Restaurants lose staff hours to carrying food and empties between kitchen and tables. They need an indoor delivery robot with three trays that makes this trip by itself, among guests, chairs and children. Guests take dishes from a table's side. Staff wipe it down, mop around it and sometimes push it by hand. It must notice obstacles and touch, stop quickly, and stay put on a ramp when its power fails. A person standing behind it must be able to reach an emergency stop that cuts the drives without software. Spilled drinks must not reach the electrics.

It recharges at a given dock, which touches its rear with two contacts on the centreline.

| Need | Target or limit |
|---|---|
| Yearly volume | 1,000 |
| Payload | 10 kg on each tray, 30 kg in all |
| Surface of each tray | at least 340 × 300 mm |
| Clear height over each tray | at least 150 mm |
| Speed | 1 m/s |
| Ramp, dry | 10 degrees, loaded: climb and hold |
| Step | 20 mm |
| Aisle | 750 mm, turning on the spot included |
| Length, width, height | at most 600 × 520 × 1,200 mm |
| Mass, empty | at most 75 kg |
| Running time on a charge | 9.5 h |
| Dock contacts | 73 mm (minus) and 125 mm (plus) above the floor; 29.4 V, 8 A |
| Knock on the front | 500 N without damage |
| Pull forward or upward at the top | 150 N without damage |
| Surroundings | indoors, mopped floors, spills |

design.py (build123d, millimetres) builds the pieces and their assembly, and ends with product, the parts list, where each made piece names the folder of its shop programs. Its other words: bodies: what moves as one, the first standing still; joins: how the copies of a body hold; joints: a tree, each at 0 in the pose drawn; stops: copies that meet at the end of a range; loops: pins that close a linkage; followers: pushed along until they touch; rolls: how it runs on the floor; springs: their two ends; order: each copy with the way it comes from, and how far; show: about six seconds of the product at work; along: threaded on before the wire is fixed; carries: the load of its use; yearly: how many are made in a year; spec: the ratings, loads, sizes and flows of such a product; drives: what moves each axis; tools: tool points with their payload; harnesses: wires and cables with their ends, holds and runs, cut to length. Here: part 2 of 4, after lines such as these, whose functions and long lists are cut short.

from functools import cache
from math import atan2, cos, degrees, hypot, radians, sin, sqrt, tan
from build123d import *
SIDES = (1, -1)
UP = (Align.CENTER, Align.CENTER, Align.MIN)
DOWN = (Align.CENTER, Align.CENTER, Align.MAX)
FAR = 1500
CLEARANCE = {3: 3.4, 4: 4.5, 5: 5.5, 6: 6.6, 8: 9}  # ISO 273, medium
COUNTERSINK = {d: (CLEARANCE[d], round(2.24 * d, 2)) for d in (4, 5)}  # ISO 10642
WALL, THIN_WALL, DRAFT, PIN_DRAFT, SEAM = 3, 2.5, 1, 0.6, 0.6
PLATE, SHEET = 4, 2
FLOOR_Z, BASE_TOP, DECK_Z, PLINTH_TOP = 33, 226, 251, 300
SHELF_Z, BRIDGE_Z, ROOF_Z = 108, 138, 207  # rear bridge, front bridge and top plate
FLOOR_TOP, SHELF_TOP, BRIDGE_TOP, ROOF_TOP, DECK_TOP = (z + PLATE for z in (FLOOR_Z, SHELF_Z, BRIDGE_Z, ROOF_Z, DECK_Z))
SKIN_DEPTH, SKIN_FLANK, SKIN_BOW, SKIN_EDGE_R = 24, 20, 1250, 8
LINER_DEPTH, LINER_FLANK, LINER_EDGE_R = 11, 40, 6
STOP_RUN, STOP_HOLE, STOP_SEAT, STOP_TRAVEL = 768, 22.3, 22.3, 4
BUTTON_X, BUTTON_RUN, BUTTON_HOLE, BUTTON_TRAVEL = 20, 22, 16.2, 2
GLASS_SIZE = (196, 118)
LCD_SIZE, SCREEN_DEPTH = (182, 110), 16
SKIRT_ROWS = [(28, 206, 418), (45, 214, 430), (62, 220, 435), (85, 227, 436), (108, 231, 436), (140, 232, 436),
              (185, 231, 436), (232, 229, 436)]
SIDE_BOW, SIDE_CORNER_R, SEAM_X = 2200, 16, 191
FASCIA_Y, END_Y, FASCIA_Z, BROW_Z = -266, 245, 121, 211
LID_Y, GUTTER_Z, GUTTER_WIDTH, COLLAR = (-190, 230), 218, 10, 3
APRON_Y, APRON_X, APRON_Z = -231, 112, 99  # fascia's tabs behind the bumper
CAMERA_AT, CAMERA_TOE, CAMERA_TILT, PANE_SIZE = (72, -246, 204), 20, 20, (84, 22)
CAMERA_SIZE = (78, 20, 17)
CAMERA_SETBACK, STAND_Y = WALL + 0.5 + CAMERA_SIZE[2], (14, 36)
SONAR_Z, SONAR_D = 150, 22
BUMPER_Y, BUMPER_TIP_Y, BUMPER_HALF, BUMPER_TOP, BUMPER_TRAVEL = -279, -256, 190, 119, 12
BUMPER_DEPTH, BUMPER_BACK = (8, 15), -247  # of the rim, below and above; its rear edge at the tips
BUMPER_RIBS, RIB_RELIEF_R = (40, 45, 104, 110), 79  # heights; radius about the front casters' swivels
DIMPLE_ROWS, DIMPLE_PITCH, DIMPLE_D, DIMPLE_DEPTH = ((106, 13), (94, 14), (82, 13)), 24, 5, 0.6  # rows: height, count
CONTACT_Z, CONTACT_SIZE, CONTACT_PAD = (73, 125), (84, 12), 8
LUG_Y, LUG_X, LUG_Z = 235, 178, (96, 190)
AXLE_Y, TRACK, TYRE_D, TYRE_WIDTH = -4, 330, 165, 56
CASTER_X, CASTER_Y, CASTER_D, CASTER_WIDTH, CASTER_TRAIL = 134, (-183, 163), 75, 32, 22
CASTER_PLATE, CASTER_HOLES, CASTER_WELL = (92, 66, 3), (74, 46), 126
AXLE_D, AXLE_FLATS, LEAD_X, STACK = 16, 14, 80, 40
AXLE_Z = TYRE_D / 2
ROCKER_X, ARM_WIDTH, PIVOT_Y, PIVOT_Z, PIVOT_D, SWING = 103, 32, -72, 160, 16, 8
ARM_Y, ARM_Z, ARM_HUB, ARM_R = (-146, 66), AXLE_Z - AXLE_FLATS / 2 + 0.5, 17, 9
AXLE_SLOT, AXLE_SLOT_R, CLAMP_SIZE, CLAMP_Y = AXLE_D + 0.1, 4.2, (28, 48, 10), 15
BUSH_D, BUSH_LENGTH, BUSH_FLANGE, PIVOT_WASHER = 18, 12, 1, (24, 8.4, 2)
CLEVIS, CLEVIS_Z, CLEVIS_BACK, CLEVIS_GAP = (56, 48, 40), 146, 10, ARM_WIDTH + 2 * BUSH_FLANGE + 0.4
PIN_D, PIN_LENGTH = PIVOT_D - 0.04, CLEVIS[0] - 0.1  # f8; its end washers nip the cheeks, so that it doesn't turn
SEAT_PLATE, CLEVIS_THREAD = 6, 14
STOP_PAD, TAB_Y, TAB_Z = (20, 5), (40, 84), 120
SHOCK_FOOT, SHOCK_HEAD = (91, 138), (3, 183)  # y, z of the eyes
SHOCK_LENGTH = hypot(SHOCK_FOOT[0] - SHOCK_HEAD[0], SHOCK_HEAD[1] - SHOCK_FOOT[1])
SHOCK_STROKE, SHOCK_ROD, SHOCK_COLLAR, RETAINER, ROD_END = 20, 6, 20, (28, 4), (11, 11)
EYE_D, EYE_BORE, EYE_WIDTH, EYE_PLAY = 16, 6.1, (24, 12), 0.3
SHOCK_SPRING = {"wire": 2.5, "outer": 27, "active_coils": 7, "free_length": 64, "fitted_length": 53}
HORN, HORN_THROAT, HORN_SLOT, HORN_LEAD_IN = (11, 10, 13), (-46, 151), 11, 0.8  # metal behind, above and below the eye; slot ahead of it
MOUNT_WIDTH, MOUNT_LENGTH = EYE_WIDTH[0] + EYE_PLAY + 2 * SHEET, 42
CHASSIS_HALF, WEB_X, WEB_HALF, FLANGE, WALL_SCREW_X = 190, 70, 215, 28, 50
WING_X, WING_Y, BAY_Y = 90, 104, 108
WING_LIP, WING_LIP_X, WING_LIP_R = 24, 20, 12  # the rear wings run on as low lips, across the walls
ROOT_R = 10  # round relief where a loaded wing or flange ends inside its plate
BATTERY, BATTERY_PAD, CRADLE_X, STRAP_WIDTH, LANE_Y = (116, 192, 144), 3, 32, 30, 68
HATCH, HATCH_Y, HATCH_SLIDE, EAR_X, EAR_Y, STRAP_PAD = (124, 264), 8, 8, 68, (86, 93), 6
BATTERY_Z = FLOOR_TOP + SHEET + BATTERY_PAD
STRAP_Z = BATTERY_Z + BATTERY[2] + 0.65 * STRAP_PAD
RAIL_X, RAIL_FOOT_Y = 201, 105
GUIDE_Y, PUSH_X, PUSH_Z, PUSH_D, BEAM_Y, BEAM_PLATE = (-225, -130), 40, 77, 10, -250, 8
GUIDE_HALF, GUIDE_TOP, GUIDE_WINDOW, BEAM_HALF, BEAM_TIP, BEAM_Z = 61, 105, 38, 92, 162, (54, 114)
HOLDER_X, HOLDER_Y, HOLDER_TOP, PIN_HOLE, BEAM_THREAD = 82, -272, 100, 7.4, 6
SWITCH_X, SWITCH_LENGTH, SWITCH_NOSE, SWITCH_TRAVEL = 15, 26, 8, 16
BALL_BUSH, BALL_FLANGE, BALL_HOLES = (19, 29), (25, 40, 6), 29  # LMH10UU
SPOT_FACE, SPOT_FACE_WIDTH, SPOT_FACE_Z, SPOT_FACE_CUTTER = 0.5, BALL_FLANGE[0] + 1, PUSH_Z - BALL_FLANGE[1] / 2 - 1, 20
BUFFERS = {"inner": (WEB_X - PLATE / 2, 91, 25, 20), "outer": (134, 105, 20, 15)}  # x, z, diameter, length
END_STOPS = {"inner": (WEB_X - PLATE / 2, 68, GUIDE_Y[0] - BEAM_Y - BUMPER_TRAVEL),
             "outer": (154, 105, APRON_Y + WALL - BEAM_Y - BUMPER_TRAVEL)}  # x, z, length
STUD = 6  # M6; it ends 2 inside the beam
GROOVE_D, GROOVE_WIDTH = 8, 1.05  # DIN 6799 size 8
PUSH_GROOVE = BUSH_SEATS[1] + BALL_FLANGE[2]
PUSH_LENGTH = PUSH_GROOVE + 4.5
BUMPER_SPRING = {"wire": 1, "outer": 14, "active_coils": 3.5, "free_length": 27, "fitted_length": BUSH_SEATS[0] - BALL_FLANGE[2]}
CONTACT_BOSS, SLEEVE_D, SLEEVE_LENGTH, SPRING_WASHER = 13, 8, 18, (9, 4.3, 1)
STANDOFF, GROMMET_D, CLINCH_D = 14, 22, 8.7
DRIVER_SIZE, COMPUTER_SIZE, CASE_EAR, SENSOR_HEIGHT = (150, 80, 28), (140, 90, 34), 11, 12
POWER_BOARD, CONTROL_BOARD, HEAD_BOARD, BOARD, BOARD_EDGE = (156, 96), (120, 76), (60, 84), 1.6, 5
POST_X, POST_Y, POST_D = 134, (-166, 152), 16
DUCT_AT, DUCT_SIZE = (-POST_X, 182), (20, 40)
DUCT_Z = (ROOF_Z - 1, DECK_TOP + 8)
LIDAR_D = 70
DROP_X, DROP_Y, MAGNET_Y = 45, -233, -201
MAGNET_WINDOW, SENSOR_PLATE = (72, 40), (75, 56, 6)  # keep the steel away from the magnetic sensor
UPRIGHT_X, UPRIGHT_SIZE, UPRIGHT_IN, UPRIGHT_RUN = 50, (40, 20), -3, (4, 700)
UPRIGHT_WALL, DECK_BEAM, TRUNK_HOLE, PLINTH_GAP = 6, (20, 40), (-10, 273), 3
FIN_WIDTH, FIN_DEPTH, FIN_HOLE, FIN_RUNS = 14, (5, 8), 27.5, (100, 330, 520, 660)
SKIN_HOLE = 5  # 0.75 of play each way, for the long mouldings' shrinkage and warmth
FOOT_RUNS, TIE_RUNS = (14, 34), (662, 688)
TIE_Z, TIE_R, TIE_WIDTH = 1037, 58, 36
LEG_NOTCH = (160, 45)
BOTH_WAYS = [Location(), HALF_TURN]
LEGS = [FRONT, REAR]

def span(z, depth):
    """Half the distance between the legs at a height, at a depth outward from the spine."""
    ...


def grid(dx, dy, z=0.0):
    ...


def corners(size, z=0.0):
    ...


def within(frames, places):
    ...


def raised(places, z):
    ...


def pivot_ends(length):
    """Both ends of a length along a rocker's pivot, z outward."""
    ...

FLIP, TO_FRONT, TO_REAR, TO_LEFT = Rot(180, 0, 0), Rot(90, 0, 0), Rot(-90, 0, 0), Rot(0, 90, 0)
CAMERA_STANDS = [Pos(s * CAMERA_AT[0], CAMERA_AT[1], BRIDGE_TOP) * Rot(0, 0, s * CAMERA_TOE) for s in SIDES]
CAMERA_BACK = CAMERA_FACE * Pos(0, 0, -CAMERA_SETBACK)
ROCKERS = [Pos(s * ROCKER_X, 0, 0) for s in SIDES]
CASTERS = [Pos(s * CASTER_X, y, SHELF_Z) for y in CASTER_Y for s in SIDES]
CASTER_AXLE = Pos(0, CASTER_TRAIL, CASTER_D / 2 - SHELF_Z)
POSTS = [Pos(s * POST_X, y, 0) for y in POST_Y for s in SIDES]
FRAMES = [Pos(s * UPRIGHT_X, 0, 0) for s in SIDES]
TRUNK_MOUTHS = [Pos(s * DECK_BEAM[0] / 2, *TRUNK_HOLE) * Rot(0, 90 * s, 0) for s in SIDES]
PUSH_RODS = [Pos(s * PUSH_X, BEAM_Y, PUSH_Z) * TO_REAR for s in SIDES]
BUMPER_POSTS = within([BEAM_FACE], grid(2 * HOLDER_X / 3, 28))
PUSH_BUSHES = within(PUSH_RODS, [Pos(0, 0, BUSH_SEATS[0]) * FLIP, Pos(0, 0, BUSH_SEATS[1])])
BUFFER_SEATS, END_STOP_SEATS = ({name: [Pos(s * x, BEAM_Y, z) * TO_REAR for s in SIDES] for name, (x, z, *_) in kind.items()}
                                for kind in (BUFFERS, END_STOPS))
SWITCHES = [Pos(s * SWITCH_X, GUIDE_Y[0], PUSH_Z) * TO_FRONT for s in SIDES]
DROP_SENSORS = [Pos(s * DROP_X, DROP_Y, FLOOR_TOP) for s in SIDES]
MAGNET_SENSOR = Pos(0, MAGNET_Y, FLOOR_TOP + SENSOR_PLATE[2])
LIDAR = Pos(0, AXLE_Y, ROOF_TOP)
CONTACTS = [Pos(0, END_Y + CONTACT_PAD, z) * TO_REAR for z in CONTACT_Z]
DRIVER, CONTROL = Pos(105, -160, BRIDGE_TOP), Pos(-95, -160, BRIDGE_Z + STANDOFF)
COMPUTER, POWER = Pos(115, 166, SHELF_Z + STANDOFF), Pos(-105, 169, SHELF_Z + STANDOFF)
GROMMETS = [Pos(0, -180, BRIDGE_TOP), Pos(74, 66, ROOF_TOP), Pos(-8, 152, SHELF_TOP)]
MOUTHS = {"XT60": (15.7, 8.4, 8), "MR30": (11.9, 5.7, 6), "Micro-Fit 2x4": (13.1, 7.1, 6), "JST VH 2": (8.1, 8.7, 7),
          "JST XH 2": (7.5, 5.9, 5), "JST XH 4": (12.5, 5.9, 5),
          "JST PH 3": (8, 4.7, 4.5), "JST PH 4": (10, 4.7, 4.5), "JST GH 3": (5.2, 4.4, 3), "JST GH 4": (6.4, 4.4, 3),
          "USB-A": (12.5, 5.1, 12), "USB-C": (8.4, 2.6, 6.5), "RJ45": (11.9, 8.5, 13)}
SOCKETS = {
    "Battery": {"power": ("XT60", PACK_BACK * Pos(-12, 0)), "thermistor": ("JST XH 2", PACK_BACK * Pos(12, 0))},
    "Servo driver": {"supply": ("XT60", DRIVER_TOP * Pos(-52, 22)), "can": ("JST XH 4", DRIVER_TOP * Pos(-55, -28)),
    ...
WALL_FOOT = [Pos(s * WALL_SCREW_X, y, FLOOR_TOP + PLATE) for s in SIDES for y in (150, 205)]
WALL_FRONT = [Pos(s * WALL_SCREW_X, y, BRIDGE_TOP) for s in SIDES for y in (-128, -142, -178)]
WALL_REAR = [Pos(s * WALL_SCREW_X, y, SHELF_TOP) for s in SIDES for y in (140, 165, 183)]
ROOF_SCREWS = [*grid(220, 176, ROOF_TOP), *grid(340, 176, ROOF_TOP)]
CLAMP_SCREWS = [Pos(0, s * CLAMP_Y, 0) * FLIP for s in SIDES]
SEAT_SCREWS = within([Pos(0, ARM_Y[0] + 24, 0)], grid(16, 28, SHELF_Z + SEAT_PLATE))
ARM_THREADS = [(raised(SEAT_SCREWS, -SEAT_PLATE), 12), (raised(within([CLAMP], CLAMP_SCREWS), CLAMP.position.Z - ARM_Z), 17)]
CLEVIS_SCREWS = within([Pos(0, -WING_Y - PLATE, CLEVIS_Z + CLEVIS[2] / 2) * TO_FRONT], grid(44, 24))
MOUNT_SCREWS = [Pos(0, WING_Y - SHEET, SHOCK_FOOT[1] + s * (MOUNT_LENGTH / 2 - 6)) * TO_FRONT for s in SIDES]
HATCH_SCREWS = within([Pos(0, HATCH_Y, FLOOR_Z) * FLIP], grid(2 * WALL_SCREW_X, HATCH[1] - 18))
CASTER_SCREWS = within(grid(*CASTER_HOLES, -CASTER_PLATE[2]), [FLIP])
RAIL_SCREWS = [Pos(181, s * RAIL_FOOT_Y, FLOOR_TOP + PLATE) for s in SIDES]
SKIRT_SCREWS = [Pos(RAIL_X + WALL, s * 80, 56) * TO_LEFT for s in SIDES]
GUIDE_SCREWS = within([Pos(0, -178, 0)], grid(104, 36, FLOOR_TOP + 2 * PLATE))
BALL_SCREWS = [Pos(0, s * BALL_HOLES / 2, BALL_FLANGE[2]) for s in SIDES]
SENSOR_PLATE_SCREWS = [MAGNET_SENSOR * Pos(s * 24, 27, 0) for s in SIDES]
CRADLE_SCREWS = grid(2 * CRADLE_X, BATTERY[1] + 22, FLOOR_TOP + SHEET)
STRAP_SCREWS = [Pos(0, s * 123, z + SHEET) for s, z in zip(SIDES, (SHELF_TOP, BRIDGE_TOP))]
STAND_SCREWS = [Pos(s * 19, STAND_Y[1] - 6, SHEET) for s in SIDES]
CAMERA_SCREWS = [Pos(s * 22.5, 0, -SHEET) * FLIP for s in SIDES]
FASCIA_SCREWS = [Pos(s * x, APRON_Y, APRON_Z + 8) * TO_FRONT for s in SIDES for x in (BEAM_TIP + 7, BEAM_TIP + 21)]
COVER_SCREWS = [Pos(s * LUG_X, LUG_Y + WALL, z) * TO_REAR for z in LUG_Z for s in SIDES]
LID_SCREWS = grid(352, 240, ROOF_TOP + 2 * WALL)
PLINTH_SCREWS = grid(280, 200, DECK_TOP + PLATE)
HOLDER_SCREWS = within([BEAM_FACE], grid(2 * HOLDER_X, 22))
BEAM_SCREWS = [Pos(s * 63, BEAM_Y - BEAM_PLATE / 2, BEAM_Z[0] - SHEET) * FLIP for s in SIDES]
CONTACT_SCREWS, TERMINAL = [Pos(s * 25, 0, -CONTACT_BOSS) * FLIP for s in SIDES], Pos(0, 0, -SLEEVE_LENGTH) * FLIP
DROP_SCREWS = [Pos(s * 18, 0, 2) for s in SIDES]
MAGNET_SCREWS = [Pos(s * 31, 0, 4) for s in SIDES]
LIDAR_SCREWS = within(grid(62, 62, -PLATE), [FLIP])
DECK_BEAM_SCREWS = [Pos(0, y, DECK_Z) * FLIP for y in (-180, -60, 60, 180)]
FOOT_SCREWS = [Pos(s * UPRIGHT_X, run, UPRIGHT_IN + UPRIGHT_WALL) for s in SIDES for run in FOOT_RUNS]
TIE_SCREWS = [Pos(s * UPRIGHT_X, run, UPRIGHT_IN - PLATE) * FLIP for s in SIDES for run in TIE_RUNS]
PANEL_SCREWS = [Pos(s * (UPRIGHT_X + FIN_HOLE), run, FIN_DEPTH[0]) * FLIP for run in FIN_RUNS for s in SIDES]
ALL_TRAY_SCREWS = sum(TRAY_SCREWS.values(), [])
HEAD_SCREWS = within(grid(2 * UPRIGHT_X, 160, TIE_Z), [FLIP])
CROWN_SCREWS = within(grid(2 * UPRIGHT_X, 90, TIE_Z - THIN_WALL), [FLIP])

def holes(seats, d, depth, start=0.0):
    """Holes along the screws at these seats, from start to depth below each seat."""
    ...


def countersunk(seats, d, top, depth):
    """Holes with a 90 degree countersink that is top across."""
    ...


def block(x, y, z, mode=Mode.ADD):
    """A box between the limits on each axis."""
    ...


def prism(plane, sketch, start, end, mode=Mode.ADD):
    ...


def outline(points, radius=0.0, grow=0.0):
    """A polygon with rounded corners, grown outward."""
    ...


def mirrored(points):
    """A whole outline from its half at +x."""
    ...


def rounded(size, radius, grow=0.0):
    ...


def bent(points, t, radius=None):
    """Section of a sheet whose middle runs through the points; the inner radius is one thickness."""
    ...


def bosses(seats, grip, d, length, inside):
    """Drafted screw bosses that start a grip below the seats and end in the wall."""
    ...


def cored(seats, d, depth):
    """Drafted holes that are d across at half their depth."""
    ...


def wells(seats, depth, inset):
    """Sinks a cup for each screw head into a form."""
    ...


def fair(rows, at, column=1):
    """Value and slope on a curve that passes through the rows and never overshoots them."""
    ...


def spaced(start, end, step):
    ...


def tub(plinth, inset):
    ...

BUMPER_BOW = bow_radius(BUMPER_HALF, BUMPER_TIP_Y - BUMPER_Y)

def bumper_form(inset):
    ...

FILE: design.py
def behind_bumper(shift=0.0):
    """The bumper's rim is shallow below, where the casters swing, and deep above."""
    with BuildPart() as part:
        rate = (BUMPER_DEPTH[1] - BUMPER_DEPTH[0]) / (BUMPER_TOP - FLOOR_Z)
        foot = BUMPER_BOW - BUMPER_DEPTH[0] + 100 * rate + shift
        with Locations((0, BUMPER_Y + BUMPER_BOW, FLOOR_Z - 100)):
            Cone(foot, foot - 300 * rate, 300, align=UP)
        block((-300, 300), (BUMPER_BACK - shift, 0), (0, BASE_TOP))
    return part.part


def bumper_ribs():
    with BuildPart() as part:
        for z in BUMPER_RIBS:
            extrude(Plane.XZ.offset(238) * Pos(0, z) * outline(mirrored([(SEAM_X, -0.6), (SEAM_X, 0.6)])), amount=45,
                    dir=(0, -1, 0), taper=-PIN_DRAFT)
        # a ledge that bears on the holder's front edge and takes a low kick
        ledge = Plane.XZ.offset(-HOLDER_Y) * Pos(0, BEAM_Z[0] - SHEET / 2) * outline(mirrored([(GUIDE_HALF, -0.8), (GUIDE_HALF, 0.8)]))
        extrude(ledge, amount=10, dir=(0, -1, 0), taper=-PIN_DRAFT)
        add(bumper_form(2), mode=Mode.INTERSECT)
        # toward the ends, the upper ribs bear on the beam
        block((-BEAM_TIP - 1, BEAM_TIP + 1), (BEAM_Y - BEAM_PLATE, 0), (PUSH_Z, BUMPER_TOP), Mode.SUBTRACT)
        # the lower ribs give way to a reversed caster on a raised rocker, so that the switches still open
        with Locations(*((s * CASTER_X, CASTER_Y[0], 0) for s in SIDES)):
            Cylinder(RIB_RELIEF_R, BEAM_Z[0], align=UP, mode=Mode.SUBTRACT)
    return part.part


def dimples():
    with BuildPart() as part:
        with BuildSketch(Plane.XZ.offset(-BUMPER_TIP_Y)):
            for z, count in DIMPLE_ROWS:
                with Locations((0, z)), GridLocations(DIMPLE_PITCH, 0, count, 1):
                    Circle(DIMPLE_D / 2)
        extrude(amount=30)
        turned([(2 * (BUMPER_BOW - DIMPLE_DEPTH), 0, BUMPER_TOP)], Pos(0, BUMPER_Y + BUMPER_BOW, 0), Mode.SUBTRACT)
    return part.part


def make_bumper():
    with BuildPart() as part:
        add(bumper_form(0))
        add(bumper_form(WALL), mode=Mode.SUBTRACT)
        add(dimples(), mode=Mode.SUBTRACT)
        add(bumper_ribs())
        add(behind_bumper(), mode=Mode.SUBTRACT)
        add(bosses(HOLDER_SCREWS, SHEET, 7, 25, bumper_form(2)))
        cored(HOLDER_SCREWS, 2.7, 14.4)
        add(bosses(BUMPER_POSTS, 0, 8, 25, bumper_form(2)))  # they lead a knock in the middle into the beam
        cored(BUMPER_POSTS, 4.4, 17.5)
    return part.part


def rear_cover_form(inset):
    rows = [(z, *fair(SKIRT_ROWS, z, 2)) for z in spaced(SKIRT_ROWS[0][0], SKIRT_ROWS[3][0], 8)]
    curve = [(corner - SEAM_X - inset * hypot(1, slope), z) for z, corner, slope in rows]
    with BuildPart() as part:
        with BuildSketch(Plane.YZ):
            with BuildLine():
                Spline(*curve)
                Polyline(curve[-1], (END_Y - inset, BASE_TOP - inset - 0.3), (200 - inset, BASE_TOP - inset + 0.6),
                         (200 - inset, curve[0][1]), curve[0])
            make_face()
        extrude(amount=SEAM_X + 5 + inset, both=True)
        for contact in CONTACTS:
            extrude(Plane(contact).offset(-inset) * rounded(CONTACT_SIZE, 1, 4 - inset * 0.8), amount=CONTACT_PAD + 2,
                    dir=(0, -1, 0), taper=-15)
        wells(COVER_SCREWS, 15, inset)
    return part.part


def make_rear_cover():
    seats = within(CONTACTS, CONTACT_SCREWS)
    with BuildPart() as part:
        add(rear_cover_form(0))
        block((-SEAM_X, SEAM_X), (LID_Y[1] - 3, FAR), (FLOOR_Z, FAR), Mode.INTERSECT)
        add(rear_cover_form(WALL), mode=Mode.SUBTRACT)
        block((-FAR, FAR), (0, LID_Y[1] + SEAM), (ROOF_TOP, FAR), Mode.SUBTRACT)
        add(bosses(seats, 0, SPRING_WASHER[0], 12, rear_cover_form(2)))
        cored(seats, CLEARANCE[4] + 0.2, CONTACT_BOSS + 1)
        holes(CONTACTS, SLEEVE_D + 0.6, WALL)
        holes(COVER_SCREWS, SKIN_HOLE, 4)
    return part.part


def make_charging_bar():
    length, side = CONTACT_SIZE
    with BuildPart() as part:
        prism(Plane.YZ, Pos(0, side / 2) * rounded((side, side), 2), -length / 2, length / 2)
        prism(Plane.XZ, outline(mirrored([(length / 2, 0), (length / 2 - side * tan(radians(30)), side)])), -side, side, Mode.INTERSECT)
        entries = [Pos(seat.position.X, 0, 0) * FLIP for seat in (*CONTACT_SCREWS, TERMINAL)]
        holes(entries, 4, 8.2)
        holes(entries, 3.3, 9.5)
    return part.part


def lid_form(inset):
    front, rear = ([(y, BASE_TOP), (y + s * 0.2, GUTTER_Z), (s * 280, GUTTER_Z), (s * 280, ROOF_Z - 50)] for y, s in zip(LID_Y, (-1, 1)))
    with BuildPart() as part:
        prism(Plane.YZ, outline([*front, *reversed(rear)], 0, -inset), -250, 250)
        wells(LID_SCREWS, 15, inset)
    return part.part


def make_base_lid():
    """Collars keep spills out of its openings, and a gutter under each cross seam leads them off beside the chassis"""
    rounds = [(Pos(0, AXLE_Y), LIDAR_D + 3), *((post, POST_D + 1) for post in POSTS)]
    ends = (LID_Y[0] - GUTTER_WIDTH, LID_Y[1] + GUTTER_WIDTH)
    with BuildPart() as part:
        add(lid_form(0))
        add(lid_form(WALL), mode=Mode.SUBTRACT)
        for y in (ends[0] + 1.5, ends[1] - 1.5):
            extrude(Plane.XY.offset(GUTTER_Z) * Pos(0, y) * rounded((500, 2.2), 0.5), amount=4, taper=DRAFT)
        block((-SEAM_X, SEAM_X), ends, (ROOF_Z, FAR), Mode.INTERSECT)
        for x in (-150, -60, 60, 150):  # ribs
            extrude(Plane.XY.offset(BASE_TOP - WALL) * Pos(x, sum(LID_Y) / 2) * rounded((1.8, 400), 0.6), amount=7,
                    dir=(0, 0, -1), taper=DRAFT)
        holes(LID_SCREWS, SKIN_HOLE, WALL)
        for rim, z, taper, mode in ((2, BASE_TOP, DRAFT, Mode.ADD), (0, BASE_TOP - WALL, -DRAFT, Mode.SUBTRACT)):
            with BuildSketch(Plane.XY.offset(z)):
                for place, d in rounds:
                    with Locations(place):
                        Circle(d / 2 + rim)
            extrude(amount=BASE_TOP + COLLAR - z, taper=taper, mode=mode)
            extrude(Plane.XY.offset(z) * Pos(DUCT_AT) * rounded(DUCT_SIZE, 2, 0.4 + rim), amount=BASE_TOP + COLLAR - z, taper=taper,
                    mode=mode)
    return part.part


def deck_cover_form(inset):
    ends = [(span(z, -LINER_DEPTH - PLINTH_GAP - inset), z) for z in (DECK_Z - 4, PLINTH_TOP - SEAM - inset)]
    with BuildPart() as part:
        add(tub(True, inset))
        prism(Plane.YZ, outline(mirrored(ends)), -250, 250, Mode.INTERSECT)
        wells(PLINTH_SCREWS, 50, inset)
    return part.part


def leg_notch():
    return outline(mirrored([(LEG_NOTCH[0] / 2 + 3, DECK_Z - 5), (LEG_NOTCH[0] / 2, DECK_Z + LEG_NOTCH[1])]))


def make_deck_cover():
    with BuildPart() as part:
        add(deck_cover_form(0))
        split(bisect_by=Plane.XY.offset(DECK_Z))
        add(deck_cover_form(WALL), mode=Mode.SUBTRACT)
        prism(Plane.XZ, leg_notch(), -250, 250, Mode.SUBTRACT)
        with Locations(*within(PLINTH_SCREWS, [Pos(0, 0, -WALL)])):  # feet
            Cone(5.5, 6, PLATE - WALL, align=DOWN)
        holes(PLINTH_SCREWS, SKIN_HOLE, PLATE)
    return part.part


# ---------------------------------------------------------------- chassis

def make_floor_plate():
    front, rear = CASTER_Y
    edge, nose = RAIL_X - 4, 86
    wheel = [(edge, -88), (146, -88), (133, -75), (72, -75), (72, 75), (125, 75), (125, 88), (edge, 88)]
    half = [(nose, -246), (nose, front), (CASTER_X, front + 55), (edge, front + 55), *[(x, AXLE_Y + y) for x, y in wheel],
            (edge, rear - 37), (CASTER_X, rear - 37), (nose, rear), (nose, 225)]
    with BuildPart() as part:
        prism(Plane.XY, outline(mirrored(half), 4), FLOOR_Z, FLOOR_TOP)
        holes(CASTERS[2:], CASTER_WELL, SHELF_Z)
        with BuildSketch(), Locations(*((s * CASTER_X, front + 5) for s in SIDES)):
            SlotCenterToCenter(24, CASTER_WELL, rotation=90)
        extrude(amount=FLOOR_TOP, mode=Mode.SUBTRACT)
        for sensor in DROP_SENSORS:
            prism(Plane(sensor), rounded((24, 12), 2), -PLATE, 0, Mode.SUBTRACT)
        prism(Plane.XY, Pos(0, MAGNET_Y) * rounded(MAGNET_WINDOW, 4), FLOOR_Z, FLOOR_TOP, Mode.SUBTRACT)
        opening = Pos(0, HATCH_Y - HATCH_SLIDE / 2) * rounded((HATCH[0], HATCH[1] + HATCH_SLIDE), 4, 0.5)
        prism(Plane.XY, opening, FLOOR_Z, FLOOR_TOP, Mode.SUBTRACT)
        for ears in cradle_ears(0.5):
            prism(Plane.XY, Pos(0, -HATCH_SLIDE) * ears, FLOOR_Z, FLOOR_TOP, Mode.SUBTRACT)
        holes([*within(BOTH_WAYS, RAIL_SCREWS), *GUIDE_SCREWS, *WALL_FOOT, *SENSOR_PLATE_SCREWS], 4, 12)
        holes(within(DROP_SENSORS, DROP_SCREWS), 3, 12)
    return part.part


def make_sensor_plate():
    with BuildPart() as part:
        prism(Plane(MAGNET_SENSOR), Pos(0, 5) * rounded(SENSOR_PLATE, 3), -SENSOR_PLATE[2], 0)
        prism(Plane(MAGNET_SENSOR), rounded((50, 8), 2), -SENSOR_PLATE[2], 0, Mode.SUBTRACT)
        holes(within([MAGNET_SENSOR], MAGNET_SCREWS), 3, 12)
        holes(SENSOR_PLATE_SCREWS, CLEARANCE[4], SENSOR_PLATE[2])
    return part.part


def cradle_ears(grow):
    return [Pos(0, s * sum(EAR_Y) / 2) * rounded((2 * EAR_X, EAR_Y[1] - EAR_Y[0]), 1.5, grow) for s in SIDES]


def make_battery_hatch():
    """Lies flush in the floor; the pack comes down on it."""
    with BuildPart() as part:
        prism(Plane.XY, Pos(0, HATCH_Y) * rounded(HATCH, 4), FLOOR_Z, FLOOR_TOP)
        prism(Plane.XY, Pos(0, -109) * rounded((36, 16), 7), FLOOR_Z, FLOOR_TOP, Mode.SUBTRACT)  # finger grip
        holes(CRADLE_SCREWS, 4, 10)
        countersunk(HATCH_SCREWS, *COUNTERSINK[4], PLATE)
    return part.part


def chassis_wall(side):
    """Its front end backs the bumper guide, and its outward tab stops the rocker's tail."""
    x, nose, low = side * (WEB_X - PLATE / 2), GUIDE_Y[0] + PLATE + 0.3, FLOOR_TOP + 2 * PLATE
    front, middle, rear = BRIDGE_Z - 2 * PLATE, TAB_Z - PLATE, SHELF_Z - 2 * PLATE
    web = [(nose, low), (nose, front), (-114, front), (-114, middle), (TAB_Y[1], middle), (TAB_Y[1], rear),
           (WEB_HALF, rear), (WEB_HALF, low)]
    flanges = [(WEB_X - FLANGE, low, -1, (-WEB_HALF, -BAY_Y)), (WEB_X - FLANGE, low, -1, (BAY_Y, WEB_HALF)),
               (WEB_X - FLANGE, front, 1, (-188, -114)), (WEB_X - FLANGE, rear, 1, (BAY_Y, WEB_HALF)), (ROCKER_X + 7, middle, 1, TAB_Y)]
    with BuildPart() as part:
        for tip, z, way, (start, end) in flanges:
            level = z + way * 1.5 * PLATE
            prism(Plane.XZ, bent([(side * tip, level), (x, level), (x, z - way * 10)], PLATE), -end, -start)
        prism(Plane.YZ, outline(web), -FAR, FAR, Mode.SUBTRACT)
        prism(Plane.YZ, outline(web), x - PLATE / 2, x + PLATE / 2)
        holes([Pos(x + PLATE / 2, BAY_Y - ROOT_R, rear) * TO_LEFT], 2 * ROOT_R, PLATE)
        holes([*WALL_FOOT, *GUIDE_SCREWS], CLEARANCE[4], 2 * PLATE)
        holes([*WALL_FOOT, *GUIDE_SCREWS], 8, 0, -BRIDGE_Z)  # a driver passes through the upper flanges
        holes([*WALL_FRONT, *WALL_REAR, *HATCH_SCREWS], 4, 2 * PLATE)
    return part.part


def make_left_chassis_wall():
    return chassis_wall(1)


def make_right_chassis_wall():
    return chassis_wall(-1)


def lugs(y, z, bottom, inner):
    """Two lugs turned down from a level plate whose underside is at z; y is their outer face."""
    way = 1 if y > 0 else -1
    section = bent([(y - way * 30, z + PLATE / 2), (y - way * PLATE / 2, z + PLATE / 2), (y - way * PLATE / 2, bottom)], PLATE)
    prism(Plane.YZ, section, inner, CHASSIS_HALF)
    prism(Plane.YZ, section, -CHASSIS_HALF, -inner)


STANDOFFS = {"front": within([CONTROL], corners(CONTROL_BOARD)),
             "rear": [*within([COMPUTER], corners(COMPUTER_SIZE)), *within([POWER], corners(POWER_BOARD))]}


def bridge_features(way, z, inner, shelf, standoffs):
    """A shelf over two casters, with two wings that carry the top plate."""
    y, low, high = way * (WING_Y + PLATE / 2), z + PLATE / 2, ROOF_Z - PLATE / 2
    wing = bent([(y + way * 20, low), (y, low), (y, high), (y - way * (FLANGE - PLATE / 2), high)], PLATE)
    prism(Plane.XY, outline(mirrored([(CHASSIS_HALF, way * (WING_Y + 2 * PLATE)), *shelf])), z, z + PLATE)
    prism(Plane.YZ, wing, inner, CHASSIS_HALF)
    prism(Plane.YZ, wing, -CHASSIS_HALF, -inner)
    holes(ROOF_SCREWS, 4, 2 * PLATE)
    holes(STRAP_SCREWS, 4, 8)
    holes(standoffs, 4.2, STANDOFF)
    holes(GROMMETS, GROMMET_D, PLATE)


def make_front_bridge():
    """Stands clear of the swinging casters; the rockers' clevises hang on its wings."""
    edge, inner = APRON_Y + WALL + 2 * PLATE, WEB_X + 2
    shelf = [(CHASSIS_HALF, edge), (APRON_X - 8, edge), (APRON_X - 14, -238), (46, -256), (15, -256), (15, -242)]
    with BuildPart() as part:
        lugs(APRON_Y + WALL, BRIDGE_Z, APRON_Z - 1, APRON_X)
        bridge_features(-1, BRIDGE_Z, inner, shelf, STANDOFFS["front"])
        holes([Pos(s * (inner - ROOT_R), -WING_Y - 2 * PLATE, BRIDGE_TOP) for s in SIDES], 2 * ROOT_R, PLATE)
        block((-WING_X, WING_X), (-FAR, 0), (CLEVIS_Z + CLEVIS[2] + 1, FAR), Mode.SUBTRACT)  # the motor leads pass here
        holes(FASCIA_SCREWS, 4, 8)
        holes(within(CAMERA_STANDS, STAND_SCREWS), 4, 8)
        holes(within([DRIVER], corners(DRIVER_SIZE)), 3, PLATE)
        countersunk(WALL_FRONT, *COUNTERSINK[4], PLATE)
        countersunk(within(ROCKERS, CLEVIS_SCREWS), *COUNTERSINK[5], PLATE)
    return part.part


def make_rear_bridge():
    with BuildPart() as part:
        lugs(LUG_Y, SHELF_Z, LUG_Z[0] - 10, LUG_X - 12)
        bridge_features(1, SHELF_Z, WING_LIP_X, [(CHASSIS_HALF, 222), (16, 222), (16, END_Y - WALL - 0.8)],
                        STANDOFFS["rear"])  # the tongue backs the cover in the dock
        prism(Plane.XZ, outline(mirrored([(WING_X, SHELF_Z + WING_LIP), (WING_X, FAR)]), WING_LIP_R), -FAR, 0, Mode.SUBTRACT)
        holes(within(CASTERS[2:], CASTER_SCREWS), CLINCH_D, 8)
        holes(WALL_REAR, CLEARANCE[4], PLATE)
        holes([*COVER_SCREWS, *within(ROCKERS, MOUNT_SCREWS)], 4, 8)
    return part.part


def trunk_slot(play):
    prism(Plane.XY, Pos(DUCT_AT) * rounded(DUCT_SIZE, 2, play), ROOF_Z, DECK_TOP, Mode.SUBTRACT)


def make_top_plate():
    with BuildPart() as part:
        prism(Plane.XY, outline(mirrored([(CHASSIS_HALF - 10, -192), (CHASSIS_HALF, -182), (CHASSIS_HALF, 222)])), ROOF_Z, ROOF_TOP)
        lugs(LUG_Y, ROOF_Z, LUG_Z[1] - 10, LUG_X - 12)
        holes([*COVER_SCREWS, *LID_SCREWS], 4, 12)
        holes(ROOF_SCREWS, CLEARANCE[4], PLATE)
        holes(raised(POSTS, ROOF_TOP), CLEARANCE[8], PLATE)
        holes(within([LIDAR], LIDAR_SCREWS), CLEARANCE[3], PLATE)
        holes(GROMMETS, GROMMET_D, PLATE)
        trunk_slot(0.15)
    return part.part


def make_skirt_rail():
    x, z, end = RAIL_X - PLATE / 2, FLOOR_TOP + PLATE / 2, RAIL_FOOT_Y + 10
    foot = bent([(RAIL_X - 28, z), (x, z), (x, 50)], PLATE)
    with BuildPart() as part:
        block((RAIL_X - PLATE, RAIL_X), (-end, end), (FLOOR_TOP + 2 * PLATE, 68))
        fillet(part.edges().filter_by(Axis.X).group_by(Axis.Z)[-1], 4)
        prism(Plane.XZ, foot, end - 20, end)
        prism(Plane.XZ, foot, -end, 20 - end)
        holes(RAIL_SCREWS, CLEARANCE[4], PLATE)
        holes(SKIRT_SCREWS, 4, 8)
    return part.part


def make_battery_cradle():
    z = FLOOR_TOP + SHEET / 2
    with BuildPart() as part:
        for plane, size, half in ((Plane.XZ, BATTERY[0], 80), (Plane.YZ, BATTERY[1], 20)):
            edge = size / 2 + 0.3 + SHEET / 2
            prism(plane, bent(mirrored([(edge, FLOOR_TOP + 30), (edge, z)]), SHEET), -half, half)
        for s in SIDES:
            prism(Plane.XY, Pos(s * CRADLE_X, 0) * rounded((15, BATTERY[1] + 36), 4), FLOOR_TOP, FLOOR_TOP + SHEET)
        for ears in cradle_ears(0):
            prism(Plane.XY, ears, FLOOR_TOP, FLOOR_TOP + SHEET)
        holes(CRADLE_SCREWS, CLEARANCE[4], SHEET)
    return part.part


def make_battery_pad():
    with BuildPart() as part:
        prism(Plane.XY, rounded((110, 160), 5), FLOOR_TOP + SHEET, BATTERY_Z)
    return part.part


def make_strap_pad():
    with BuildPart() as part:
        prism(Plane.XY, rounded((STRAP_WIDTH - 2, 170), 3), -STRAP_PAD, 0)
    return part.part


def make_battery_strap():
    y, (front, rear, high) = BATTERY[1] / 2 + 3, (z + SHEET / 2 for z in (BRIDGE_TOP, SHELF_TOP, STRAP_Z))
    section = [(-y - 33, front), (-y - HATCH_SLIDE, front), (-y - HATCH_SLIDE, high), (y, high), (y, rear), (y + 33, rear)]
    with BuildPart() as part:
        prism(Plane.YZ, bent(section, SHEET), -STRAP_WIDTH / 2, STRAP_WIDTH / 2)
        prism(Plane.XY, rounded((BATTERY[0], 2 * LANE_Y + 24), 4), STRAP_Z, STRAP_Z + SHEET)  # cable tray
        holes(STRAP_SCREWS, CLEARANCE[4], SHEET)
        holes(within([LIDAR], LIDAR_SCREWS), 8, 0, STRAP_Z - ROOF_Z)  # a driver reaches the lidar's screws through these
    return part.part


def make_camera_bracket():
    """Its head leans back by the window's slant."""
    (web, heel), (_, y, top) = STAND_Y, (CAMERA_BACK * Pos(0, CAMERA_SIZE[1] / 2, -SHEET / 2)).position
    knee = top - (y - web) / tan(radians(CAMERA_TILT))
    with BuildPart() as part:
        prism(Plane.YZ, bent([(y, top), (web, knee), (web, SHEET / 2), (heel, SHEET / 2)], SHEET), -29, 29)
        prism(Plane(CAMERA_BACK), rounded((18, 10), 3), -SHEET, 0, Mode.SUBTRACT)
        holes(within([CAMERA_BACK], CAMERA_SCREWS), CLEARANCE[3], SHEET)
        holes(STAND_SCREWS, CLEARANCE[4], SHEET)
    return part.part


def blind_thread(seats, d, core, depth):
    """A tapped hole with a lead-in, drilled on beyond its thread."""
    holes(seats, d, depth)
    holes(seats, core, depth + 0.5 * d)
    with Locations(*seats):
        Cone(d / 2, d / 2 + 0.3, 0.3, align=DOWN, mode=Mode.SUBTRACT)


def shaft(d, length):
    Cylinder(d / 2, length, align=UP)
    chamfer(edges().filter_by(GeomType.CIRCLE), 0.5)


def make_slit_post():
    with BuildPart() as part:
        shaft(POST_D, DECK_Z - ROOF_TOP)
        blind_thread([FLIP, Pos(0, 0, DECK_Z - ROOF_TOP)], 8, 6.8, 16)
    return part.part


def make_cable_duct():
    """Lines the trunk's way through both steel plates."""
    with BuildPart() as part:
        prism(Plane.XY, rounded(DUCT_SIZE, 2), *DUCT_Z)
        prism(Plane.XY, rounded(DUCT_SIZE, 2, -1.5), *DUCT_Z, Mode.SUBTRACT)
    return part.part


# ---------------------------------------------------------------- rockers and bumper slide

def arm_outline():
    """Ledge for the caster seat, hub, horn, axle bed and tail; the tail's back slopes so that it meets its pad flat."""
    (nose, tail), front, top = ARM_Y, PIVOT_Y - ARM_HUB, PIVOT_Z + ARM_HUB
    back = PIVOT_Z - (PIVOT_Z - TAB_Z + STOP_PAD[1]) / cos(radians(SWING))
    slope = [(y, back - (y - PIVOT_Y) * tan(radians(SWING))) for y in (tail, -22)]
    (y, z), (behind, above, below) = SHOCK_HEAD, HORN
    horn = [HORN_THROAT, (y + behind, z - below), (y + behind, z + above), (y - 30, z + above)]
    with BuildSketch() as sketch:
        add(outline([(nose, SHELF_Z), (nose, SHELF_Z - 20), (PIVOT_Y, ARM_Z), (tail, ARM_Z), *slope, *horn, (front, top), (front, SHELF_Z)]))
        fillet(sketch.vertices().filter_by_position(Axis.X, nose + 1, tail - 1), ARM_R)
    return sketch.sketch

def make_rocker_arm():
    half = ARM_WIDTH / 2
    with BuildPart() as part:
        prism(Plane.YZ, arm_outline(), -half, half)
        slot = Pos(AXLE_Y, AXLE_Z - AXLE_FLATS / 2) * rounded((AXLE_SLOT, 2 * AXLE_FLATS), AXLE_SLOT_R)
        prism(Plane.YZ, slot, -half, half, Mode.SUBTRACT)
        countersunk(pivot_ends(ARM_WIDTH), BUSH_D, BUSH_D + 1, ARM_WIDTH)  # H7 for the bushes
        for z, flare in ((HORN_THROAT[1], 0), (SHOCK_HEAD[1] + HORN[1] - HORN_LEAD_IN, 45)):
            with BuildSketch(Plane.XY.offset(z)), Locations((0, SHOCK_HEAD[0])):
                SlotCenterToCenter(2 * HORN_SLOT, EYE_WIDTH[1] + EYE_PLAY, rotation=90)
            extrude(amount=ROOF_Z - z, taper=-flare, mode=Mode.SUBTRACT)
        countersunk([Pos(s * half, *SHOCK_HEAD) * Rot(0, 90 * s, 0) for s in SIDES], EYE_BORE, EYE_BORE + 1, ARM_WIDTH)
        for seats, depth in ARM_THREADS:
            holes(seats, 6, depth)
            holes(seats, 5, depth + 3)
    return part.part


def make_rocker_clevis():
    width, depth, height = CLEVIS
    with BuildPart() as part:
        block((-width / 2, width / 2), (-WING_Y, depth - WING_Y), (CLEVIS_Z, CLEVIS_Z + height))
        block((-CLEVIS_GAP / 2, CLEVIS_GAP / 2), (CLEVIS_BACK - WING_Y, 0), (0, FAR), Mode.SUBTRACT)
        mouth = part.edges().filter_by(Axis.Z).group_by(Axis.Y)[-1]
        chamfer(mouth.filter_by_position(Axis.X, 1 - width / 2, width / 2 - 1), 0.8)
        countersunk(pivot_ends(width)[:1], PIVOT_D, PIVOT_D + 1, width)  # H7, reamed in line
        holes(CLEVIS_SCREWS, 5, PLATE + CLEVIS_THREAD)
        holes(CLEVIS_SCREWS, 4.2, PLATE + CLEVIS_THREAD + 3)
    return part.part


def make_shock_mount():
    """A fork on the rear bridge's wing."""
    (y, z), x, flat = SHOCK_FOOT, (MOUNT_WIDTH - SHEET) / 2, MOUNT_WIDTH - 4 * SHEET
    with BuildPart() as part:
        prism(Plane.XY, bent(mirrored([(x, y - 9), (x, WING_Y - SHEET / 2)]), SHEET), z - 11, z + 11)
        fillet(part.edges().filter_by(Axis.X).group_by(Axis.Y)[0], 6)
        prism(Plane.XZ, Pos(0, z) * rounded((flat, MOUNT_LENGTH), 4), -WING_Y, SHEET - WING_Y)
        holes([Pos(MOUNT_WIDTH / 2, y, z) * TO_LEFT], EYE_BORE, MOUNT_WIDTH)
        holes(MOUNT_SCREWS, CLEARANCE[4], SHEET)
    return part.part


def make_pivot_pin():
    with BuildPart() as part:
        shaft(PIN_D, PIN_LENGTH)
        blind_thread([FLIP, Pos(0, 0, PIN_LENGTH)], 8, 6.8, 16)
    return part.part


def make_caster_seat():
    """Turned over, it serves the other side."""
    x, half = CASTER_X - ROCKER_X, ARM_WIDTH / 2
    outer, front, rear = x + CASTER_PLATE[0] / 2, CASTER_Y[0] - CASTER_PLATE[1] / 2, PIVOT_Y - ARM_HUB - ARM_R
    with BuildPart() as part:
        plan = outline([(-half, front), (outer, front), (outer, front + CASTER_PLATE[1]), (half, rear), (-half, rear)], 5)
        prism(Plane.XY, plan, -SEAT_PLATE / 2, SEAT_PLATE / 2)
        holes(within([Pos(x, CASTER_Y[0], 0)], grid(*CASTER_HOLES, SEAT_PLATE / 2)), 6, SEAT_PLATE)
        holes(SEAT_SCREWS, CLEARANCE[6], FAR)
    return part.part


def make_axle_clamp():
    """Squeezes the axle's flats into the arm; with it off, the motor comes out downward."""
    with BuildPart() as part:
        prism(Plane.XY, rounded(CLAMP_SIZE, 4), 0, CLAMP_SIZE[2])
        holes(CLAMP_SCREWS, CLEARANCE[6], CLAMP_SIZE[2])
    return part.part


def tube(outer, inner, length):
    with BuildPart() as part:
        Cylinder(outer / 2, length, align=UP)
        Cylinder(inner / 2, length, align=UP, mode=Mode.SUBTRACT)
    return part.part


def coil(spring):
    return tube(spring["outer"], spring["outer"] - 2 * spring["wire"], spring["fitted_length"])


def make_shock_spring():
    return coil(SHOCK_SPRING)


def make_bumper_spring():
    return coil(BUMPER_SPRING)


def guide_blank():
    """Stands on the walls' lower flanges and straddles the magnetic sensor; the walls' front ends back its ears."""
    front, rear, z, top = GUIDE_Y[0] + PLATE / 2, GUIDE_Y[1] - PLATE / 2, FLOOR_TOP + 1.5 * PLATE, PUSH_Z + 22
    x, level, d, _ = BUFFERS["inner"]
    ears = mirrored([(x + 6, END_STOPS["inner"][1] - 8), (x + d / 2 + 1, level - 8), (x + d / 2 + 1, GUIDE_TOP)])
    with BuildPart() as part:
        prism(Plane.YZ, bent([(front, top), (front, z), (rear, z), (rear, top)], PLATE), -GUIDE_HALF, GUIDE_HALF)
        prism(Plane.XZ, outline(ears, 4), -front - PLATE / 2, PLATE / 2 - front)
        block((-GUIDE_WINDOW, GUIDE_WINDOW), (-FAR, MAGNET_Y + 35), (0, FLOOR_TOP + 18), Mode.SUBTRACT)
        holes(PUSH_BUSHES, BALL_BUSH[0], PLATE, -SPOT_FACE)  # H7, reamed in line for the ball bushings
        holes(within(PUSH_BUSHES, BALL_SCREWS), 4, BALL_FLANGE[2] + PLATE)
        holes(SWITCHES, 10.2, PLATE)
        holes(GUIDE_SCREWS, CLEARANCE[4], PLATE)
    return part.part


def make_bumper_guide():
    """The bushings' flange seats are parallel within 0.03, whatever the angle of the bends."""
    with BuildPart() as part:
        add(guide_blank())
        with BuildSketch(Plane.XY.offset(SPOT_FACE_Z)):
            with Locations(*(tuple(seat.position)[:2] for seat in raised(PUSH_BUSHES, SPOT_FACE_CUTTER / 2))):
                SlotCenterToCenter(SPOT_FACE_WIDTH, SPOT_FACE_CUTTER)
        extrude(amount=GUIDE_TOP - SPOT_FACE_Z, mode=Mode.SUBTRACT)
    return part.part


def make_bumper_beam():
    face = mirrored([(BEAM_HALF, BEAM_Z[0]), (BEAM_HALF, 84), (BEAM_TIP, 92), (BEAM_TIP, BEAM_Z[1])])
    with BuildPart() as part:
        prism(Plane.XZ, outline(face, 4), -BEAM_Y, BEAM_PLATE - BEAM_Y)
        holes(PUSH_RODS, CLEARANCE[5], BEAM_PLATE)
        holes(sum([*BUFFER_SEATS.values(), *END_STOP_SEATS.values()], []), 6, BEAM_PLATE)
        holes(HOLDER_SCREWS, PIN_HOLE, 0, -BEAM_PLATE)  # the heads of the holder's screws stand in these as pins
        holes(BEAM_SCREWS, 4, SHEET + BEAM_THREAD)
        holes(BEAM_SCREWS, 3.3, SHEET + BEAM_THREAD + 1.5)
    return part.part


def make_bumper_holder():
    """Stays on the shell, which comes off the beam by two screws from below."""
    y, z, tab = BEAM_Y - BEAM_PLATE - SHEET / 2, BEAM_Z[0] - SHEET / 2, 2 * HOLDER_X - BEAM_HALF
    strip = [(GUIDE_HALF, HOLDER_Y), (BEAM_HALF, HOLDER_Y + 3), (BEAM_HALF, y - 1.5 * SHEET), (tab - SHEET, y - 1.5 * SHEET),
             (tab - SHEET, BEAM_Y + 2)]
    with BuildPart() as part:
        prism(Plane.YZ, bent([(y - 8, z), (y, z), (y, HOLDER_TOP)], SHEET), tab, BEAM_HALF)
        mirror(about=Plane.YZ)
        prism(Plane.XY, outline(mirrored(strip)), BEAM_Z[0] - SHEET, BEAM_Z[0])
        holes(HOLDER_SCREWS, 3.9, SHEET)
        holes(BEAM_SCREWS, 5, SHEET)
    return part.part


def make_bumper_rod():
    with BuildPart() as part:
        shaft(PUSH_D, PUSH_LENGTH)
        blind_thread([FLIP], 5, 4.2, 10)
        add(Pos(0, 0, PUSH_GROOVE) * tube(PUSH_D + 1, GROOVE_D, GROOVE_WIDTH), mode=Mode.SUBTRACT)
    return part.part


# ---------------------------------------------------------------- arch frame
# Two closed frames, each of a deck beam, two uprights and a crown tie.

def in_frame(seats):
    """Those seats that belong to one frame, measured from its middle."""
    return upright_seats(1, seats)


def make_upper_deck():
    with BuildPart() as part:
        prism(Plane.XY, rounded((428, 388), 40), DECK_Z, DECK_TOP)
        countersunk(within(FRAMES, DECK_BEAM_SCREWS), *COUNTERSINK[5], PLATE)
        holes(within(POSTS, [Pos(0, 0, DECK_TOP)]), CLEARANCE[8], PLATE)
        holes(PLINTH_SCREWS, 4, 8)
        holes(LID_SCREWS, 9, 0, -DECK_TOP)  # the skirts come off through these while the arch stays on
        trunk_slot(1)
    return part.part


def make_deck_beam():
    width, height = DECK_BEAM
    side = mirrored([(span(z, UPRIGHT_IN), z) for z in (DECK_TOP, DECK_TOP + height)])
    with BuildPart() as part:
        prism(Plane.YZ, outline(side), -width / 2, width / 2)
        for seats, d, core, depth in ((in_frame(within(LEGS, FOOT_SCREWS)), 6, 5, UPRIGHT_WALL + 16),
                                      (DECK_BEAM_SCREWS, 5, 4.2, PLATE + 10)):
            holes(seats, d, depth)
            holes(seats, core, depth + 3)
        countersunk(TRUNK_MOUTHS, 20, 24, width)
    return part.part


def upright_section(side):
    """Outline and void as (x, depth): a tube with a thick wall for threads and a fin for the skin's screws."""
    half, outer = UPRIGHT_SIZE[0] / 2, UPRIGHT_IN + UPRIGHT_SIZE[1]
    fin = [(half, FIN_DEPTH[0]), (half + FIN_WIDTH, FIN_DEPTH[0]), (half + FIN_WIDTH, FIN_DEPTH[1]), (half, FIN_DEPTH[1])]
    rim = [(-half, UPRIGHT_IN), (half, UPRIGHT_IN), *fin, (half, outer), (-half, outer)]
    return [(side * x, depth) for x, depth in rim], mirrored([(half - 3, UPRIGHT_IN + UPRIGHT_WALL), (half - 3, outer - 3)])


def upright_seats(side, seats):
    return [Pos(-side * UPRIGHT_X, 0, 0) * seat for seat in seats if side * seat.position.X > 0]


def upright(side):
    rim, void = upright_section(side)
    with BuildPart() as part:
        prism(Plane.XZ, outline(rim, 0.5), -UPRIGHT_RUN[1], -UPRIGHT_RUN[0])
        prism(Plane.XZ, outline(void, 0.5), -UPRIGHT_RUN[1], -UPRIGHT_RUN[0], Mode.SUBTRACT)
        holes(upright_seats(side, FOOT_SCREWS), CLEARANCE[6], UPRIGHT_WALL)
        holes(upright_seats(side, FOOT_SCREWS), 11, -1, -UPRIGHT_SIZE[1])
        holes(upright_seats(side, TIE_SCREWS), 5, 10)
        holes(upright_seats(side, ALL_TRAY_SCREWS), 4, 18)
        holes(upright_seats(side, PANEL_SCREWS), SKIN_HOLE, WALL)
    return part.part


def make_left_upright():
    return upright(1)


def make_right_upright():
    return upright(-1)


def make_crown_tie():
    section = [(span(z, UPRIGHT_IN - PLATE / 2), z) for z in (DECK_Z + TIE_RUNS[0] - 14, TIE_Z + PLATE / 2)]
    with BuildPart() as part:
        prism(Plane.YZ, bent(mirrored(section), PLATE, TIE_R), -TIE_WIDTH / 2, TIE_WIDTH / 2)
        countersunk(in_frame(within(LEGS, TIE_SCREWS)), *COUNTERSINK[5], PLATE + 1)
        holes(in_frame(HEAD_SCREWS), 3.9, PLATE)
        holes(in_frame(CROWN_SCREWS), 4, 8)
    return part.part


# ---------------------------------------------------------------- boards

def board(size):
    with BuildPart() as part:
        Box(*size, BOARD, align=UP)
        holes(corners(size, BOARD), 3.2, BOARD)
    return part.part


def make_power_board():
    return board(POWER_BOARD)


def make_control_board():
    return board(CONTROL_BOARD)


def make_head_board():
    return board(HEAD_BOARD)


# ---------------------------------------------------------------- bought units

def turned(steps, axis=Location(), mode=Mode.ADD):
    """Cylinders (diameter, from, to) along the z of a frame."""
    for d, start, end in steps:
        with Locations(axis * Pos(0, 0, start)):
            Cylinder(d / 2, end - start, align=UP, mode=mode)


def mouths(unit):
    """A unit's sockets, each with its row of contacts."""
    for kind, place in SOCKETS.get(unit, {}).values():
        width, height, depth = MOUTHS[kind]
        with Locations(place * Pos(0, 0, -depth)):
            Box(width, height, depth, align=UP, mode=Mode.SUBTRACT)
            Box(0.7 * width, 0.2 * height, depth - 1, align=UP)


HUB_MIDDLE = TRACK / 2 - ROCKER_X


def make_motor_stator():
    """Axle with flats, lead elbow, brake and encoder housing, and the wound stator."""
    face = ARM_WIDTH / 2
    with BuildPart() as part:
        turned([(AXLE_D, LEAD_X - ROCKER_X - 6, face)], TO_LEFT)
        block((-FAR, FAR), (-FAR, FAR), (-AXLE_FLATS / 2, AXLE_FLATS / 2), Mode.INTERSECT)
        turned([(24, face, face + 5), (80, face + 5, HUB_MIDDLE - TYRE_WIDTH / 2 + 1), (17, face, HUB_MIDDLE + 24),
                (108, HUB_MIDDLE - STACK / 2, HUB_MIDDLE + STACK / 2)], TO_LEFT)
        turned([(10, 0, 14)], Pos(LEAD_X - ROCKER_X, 0, 0))
    return part.part


def make_motor_wheel():
    """Magnet drum, bearing covers and tyre."""
    with BuildPart() as part:
        turned([(TYRE_D, HUB_MIDDLE - TYRE_WIDTH / 2, HUB_MIDDLE + TYRE_WIDTH / 2)], TO_LEFT)
        fillet(part.edges().filter_by(GeomType.CIRCLE), 14)
        sides = [(124, HUB_MIDDLE + s * TYRE_WIDTH / 2 - 2, HUB_MIDDLE + s * TYRE_WIDTH / 2 + 2) for s in SIDES]
        turned([*sides, (17.1, 0, HUB_MIDDLE + 24.1), (109, HUB_MIDDLE - STACK / 2 - 0.1, HUB_MIDDLE + STACK / 2 + 0.1)], TO_LEFT,
               Mode.SUBTRACT)
    return part.part


def make_caster_plate():
    with BuildPart() as part:
        prism(Plane.XY, rounded(CASTER_PLATE, 7), -CASTER_PLATE[2], 0)
        turned([(56, -9, -1), (12, -17.1, -1), (22, -20, -17.1)])
        holes(CASTER_SCREWS, CLEARANCE[6], CASTER_PLATE[2])
    return part.part


def make_caster_fork():
    _, y, z = CASTER_AXLE.position
    inner = CASTER_WIDTH / 2 + 1.5
    cheek = outline([(-18, -12), (18, -12), (y + 11, z - 9), (y - 8, z - 9), (-18, -34)], 3)
    with BuildPart() as part:
        turned([(58, -17, -9.05)])
        prism(Plane.YZ, cheek, inner, inner + 2.5)
        prism(Plane.YZ, cheek, -inner - 2.5, -inner)
        turned([(8, -inner, inner), (13, inner + 2, inner + 6), (13, -inner - 6, -inner - 2)], CASTER_AXLE * TO_LEFT)
        turned([(12.1, -18, 0)], mode=Mode.SUBTRACT)
    return part.part


def make_caster_wheel():
    half = CASTER_WIDTH / 2
    with BuildPart() as part:
        turned([(CASTER_D, -half, half)], TO_LEFT)
        fillet(part.edges().filter_by(GeomType.CIRCLE), 9)
        turned([(54, half - 3, half), (54, -half, 3 - half)], TO_LEFT, Mode.SUBTRACT)
        turned([(24, -half - 1.4, half + 1.4)], TO_LEFT)
        turned([(8.1, -CASTER_WIDTH, CASTER_WIDTH)], TO_LEFT, Mode.SUBTRACT)
    return part.part


def damper_eye(z, width):
    turned([(EYE_D, -width / 2, width / 2)], Pos(0, 0, z) * TO_LEFT)
    turned([(EYE_BORE, -width / 2, width / 2)], Pos(0, 0, z) * TO_LEFT, Mode.SUBTRACT)


SPRING_PILOT = SHOCK_SPRING["outer"] - 2 * SHOCK_SPRING["wire"] - 0.4
SPRING_TOP = SHOCK_COLLAR + SHOCK_SPRING["fitted_length"]


def make_damper():
    with BuildPart() as part:
        turned([(12, 0, 13), (20, 13, 56), (RETAINER[0], SHOCK_COLLAR - 4, SHOCK_COLLAR), (SPRING_PILOT, SHOCK_COLLAR, SHOCK_COLLAR + 3)])
        turned([(SHOCK_ROD + 0.1, SHOCK_COLLAR, 56)], mode=Mode.SUBTRACT)
        damper_eye(0, EYE_WIDTH[0])
    return part.part


def make_damper_rod():
    with BuildPart() as part:
        turned([(SHOCK_ROD, SHOCK_COLLAR + SHOCK_STROKE / 2, SHOCK_LENGTH)])
        prism(Plane.XY, rounded(ROD_END, 2), SPRING_TOP + RETAINER[1], SHOCK_LENGTH)
        damper_eye(SHOCK_LENGTH, EYE_WIDTH[1])
    return part.part


def make_spring_retainer():
    """Slides onto the rod from the side while the spring is held down; the rod's square end then sits in its cup."""
    d, thick = RETAINER
    with BuildPart() as part:
        turned([(SPRING_PILOT, -2, 0), (d, 0, thick), (EYE_D + 2, thick, thick + 2)])
        turned([(SHOCK_ROD + 0.2, -2, thick)], mode=Mode.SUBTRACT)
        prism(Plane.XY, rounded(ROD_END, 2, 0.05), thick, thick + 2, Mode.SUBTRACT)
        block((-SHOCK_ROD / 2 - 0.1, SHOCK_ROD / 2 + 0.1), (-d, 0), (-2, thick + 2), Mode.SUBTRACT)
    return part.part


def make_battery():
    with BuildPart() as part:
        Box(*BATTERY, align=UP)
        fillet(part.edges(), 4)
        mouths("Battery")
    return part.part


def flanged_case(unit, size):
    """A finned aluminium case on a base plate."""
    with BuildPart() as part:
        prism(Plane.XY, rounded(size, 3), 0, 2)
        prism(Plane.XY, rounded((size[0] - 2 * CASE_EAR, size[1]), 3), 0, size[2])
        with Locations((size[0] / 2 - 32, 0, size[2])):
            with GridLocations(6, 0, 6, 1):
                Box(3, size[1], 6, align=DOWN, mode=Mode.SUBTRACT)
        holes(corners(size, 2), CLEARANCE[3], 2)
        mouths(unit)
    return part.part


def make_lidar():
    with BuildPart() as part:
        turned([(LIDAR_D, 0, 38.5)])
        chamfer(part.edges().sort_by(Axis.Z)[-1], 4)
        prism(Plane.XY, rounded((77, 77), 8), 0, 11)
        holes(LIDAR_SCREWS, 3, 12)
    return part.part


def make_depth_camera():
    with BuildPart() as part:
        prism(Plane.XY, rounded(CAMERA_SIZE, 9), 0, CAMERA_SIZE[2])
        holes([Pos(x, 0, CAMERA_SIZE[2]) for x in (-25, -8, 8, 25)], 8, 1)
        holes(CAMERA_SCREWS, 3, 8)
        mouths("Depth camera")
    return part.part


def make_sonar():
    with BuildPart() as part:
        turned([(SONAR_D + 8, 0, 2)])
        chamfer(part.edges().sort_by(Axis.Z)[-1], 1.2)
        turned([(SONAR_D, -20, 0)])
        turned([(16, 1.2, 2)], mode=Mode.SUBTRACT)
    return part.part


def floor_sensor(unit, length, nose, sunk, seats):
    x, _, z = seats[0].position
    with BuildPart() as part:
        prism(Plane.XY, rounded((2 * x + 9, 13), 2), 0, z)
        prism(Plane.XY, rounded((length, 13), 2), 0, SENSOR_HEIGHT)
        prism(Plane.XY, rounded((length, nose), 2), -sunk, 0)
        holes(seats, CLEARANCE[3], z)
        mouths(unit)
    return part.part


def make_bumper_switch():
    with BuildPart() as part:
        turned([(15, -SWITCH_LENGTH, -PLATE), (10, -PLATE, SWITCH_NOSE)])
        turned([(5.1, -6 - SWITCH_TRAVEL, SWITCH_NOSE)], mode=Mode.SUBTRACT)
    return part.part


def make_switch_plunger():
    with BuildPart() as part:
        turned([(5, -6, GUIDE_Y[0] - BEAM_Y)])
    return part.part


def make_screen():
    with BuildPart() as part:
        prism(Plane.XY, rounded(GLASS_SIZE, 4), 0, 1.8)
        prism(Plane.XY, rounded(LCD_SIZE, 1), -6, 0)
        block((-60, 60), (-12, 22), (-SCREEN_DEPTH, 0))  # processor and radio
        mouths("Screen")
    return part.part


def make_speaker():
    with BuildPart() as part:
        prism(Plane.XY, rounded((56, 28), 4), -13, 0)
        turned([(2 * (SKIN_BOW - WALL), -20, 20)], Pos(0, 0, WALL - SKIN_BOW) * TO_REAR, Mode.INTERSECT)
        prism(Plane.XY, rounded((46, 19), 9), -2, 0, Mode.SUBTRACT)
    return part.part


def make_aerial():
    axis = Pos(0, 0, WALL - SKIN_BOW) * TO_REAR
    with BuildPart() as part:
        Box(50, 12, 4)
        turned([(2 * (SKIN_BOW - WALL), -20, 20)], axis, Mode.INTERSECT)
        turned([(2 * (SKIN_BOW - WALL) - 1.2, -20, 20)], axis, Mode.SUBTRACT)
    return part.part


def make_stop_button():
    with BuildPart() as part:
        turned([(29, 0, 5), (22, -26, 0)])
        turned([(18.1, -10, 5)], mode=Mode.SUBTRACT)
    return part.part


def make_stop_knob():
    with BuildPart() as part:
        turned([(32, 10, 22)])
        fillet(part.edges().sort_by(Axis.Z)[-1], 5)
        turned([(18, STOP_TRAVEL - 10, 10)])
    return part.part


def make_push_button():
    with BuildPart() as part:
        turned([(18.5, 0, 1.8)])
        chamfer(part.edges().sort_by(Axis.Z)[-1], 0.8)
        turned([(16, -20, 0)])
        turned([(12.1, -10, 2)], mode=Mode.SUBTRACT)
    return part.part


def make_button_cap():
    with BuildPart() as part:
        turned([(12, BUTTON_TRAVEL - 10, 2.6)])
        chamfer(part.edges().sort_by(Axis.Z)[-1], 0.4)
    return part.part


# ---------------------------------------------------------------- standard parts

def nut(d, flats, height):
    with BuildPart() as part:
        with BuildSketch():
            RegularPolygon(flats / 2, 6, major_radius=False)
        extrude(amount=height)
        turned([(d, 0, height)], mode=Mode.SUBTRACT)
    return part.part


def make_pivot_bush():
    """ISO 3547 form F in polymer, oversize for an H7 seat."""
    with BuildPart() as part:
        turned([(BUSH_D + 6, 0, BUSH_FLANGE), (BUSH_D + 0.08, BUSH_FLANGE - BUSH_LENGTH, 0)])
        turned([(PIVOT_D + 0.06, -BUSH_LENGTH, BUSH_FLANGE)], mode=Mode.SUBTRACT)
    return part.part


def make_ball_bushing():
    (d, length), flange = BALL_BUSH, BALL_FLANGE[2]
    with BuildPart() as part:
        turned([(BALL_FLANGE[1], 0, flange)])
        Box(BALL_FLANGE[0], FAR, FAR, mode=Mode.INTERSECT)
        turned([(d - 0.04, flange - length, 0)])
        turned([(PUSH_D + 0.06, -length, flange)], mode=Mode.SUBTRACT)
        holes(BALL_SCREWS, CLEARANCE[4], flange)
    return part.part


def buffer(name):
    d, length = BUFFERS[name][2:]
    with BuildPart() as part:
        turned([(d, 0, length), (6, -STUD, 0)])
    return part.part


def end_stop(name):
    length = END_STOPS[name][2]
    with BuildPart() as part:
        add(nut(6, 10, length))
        turned([(6, -STUD, length - STUD)])
    return part.part
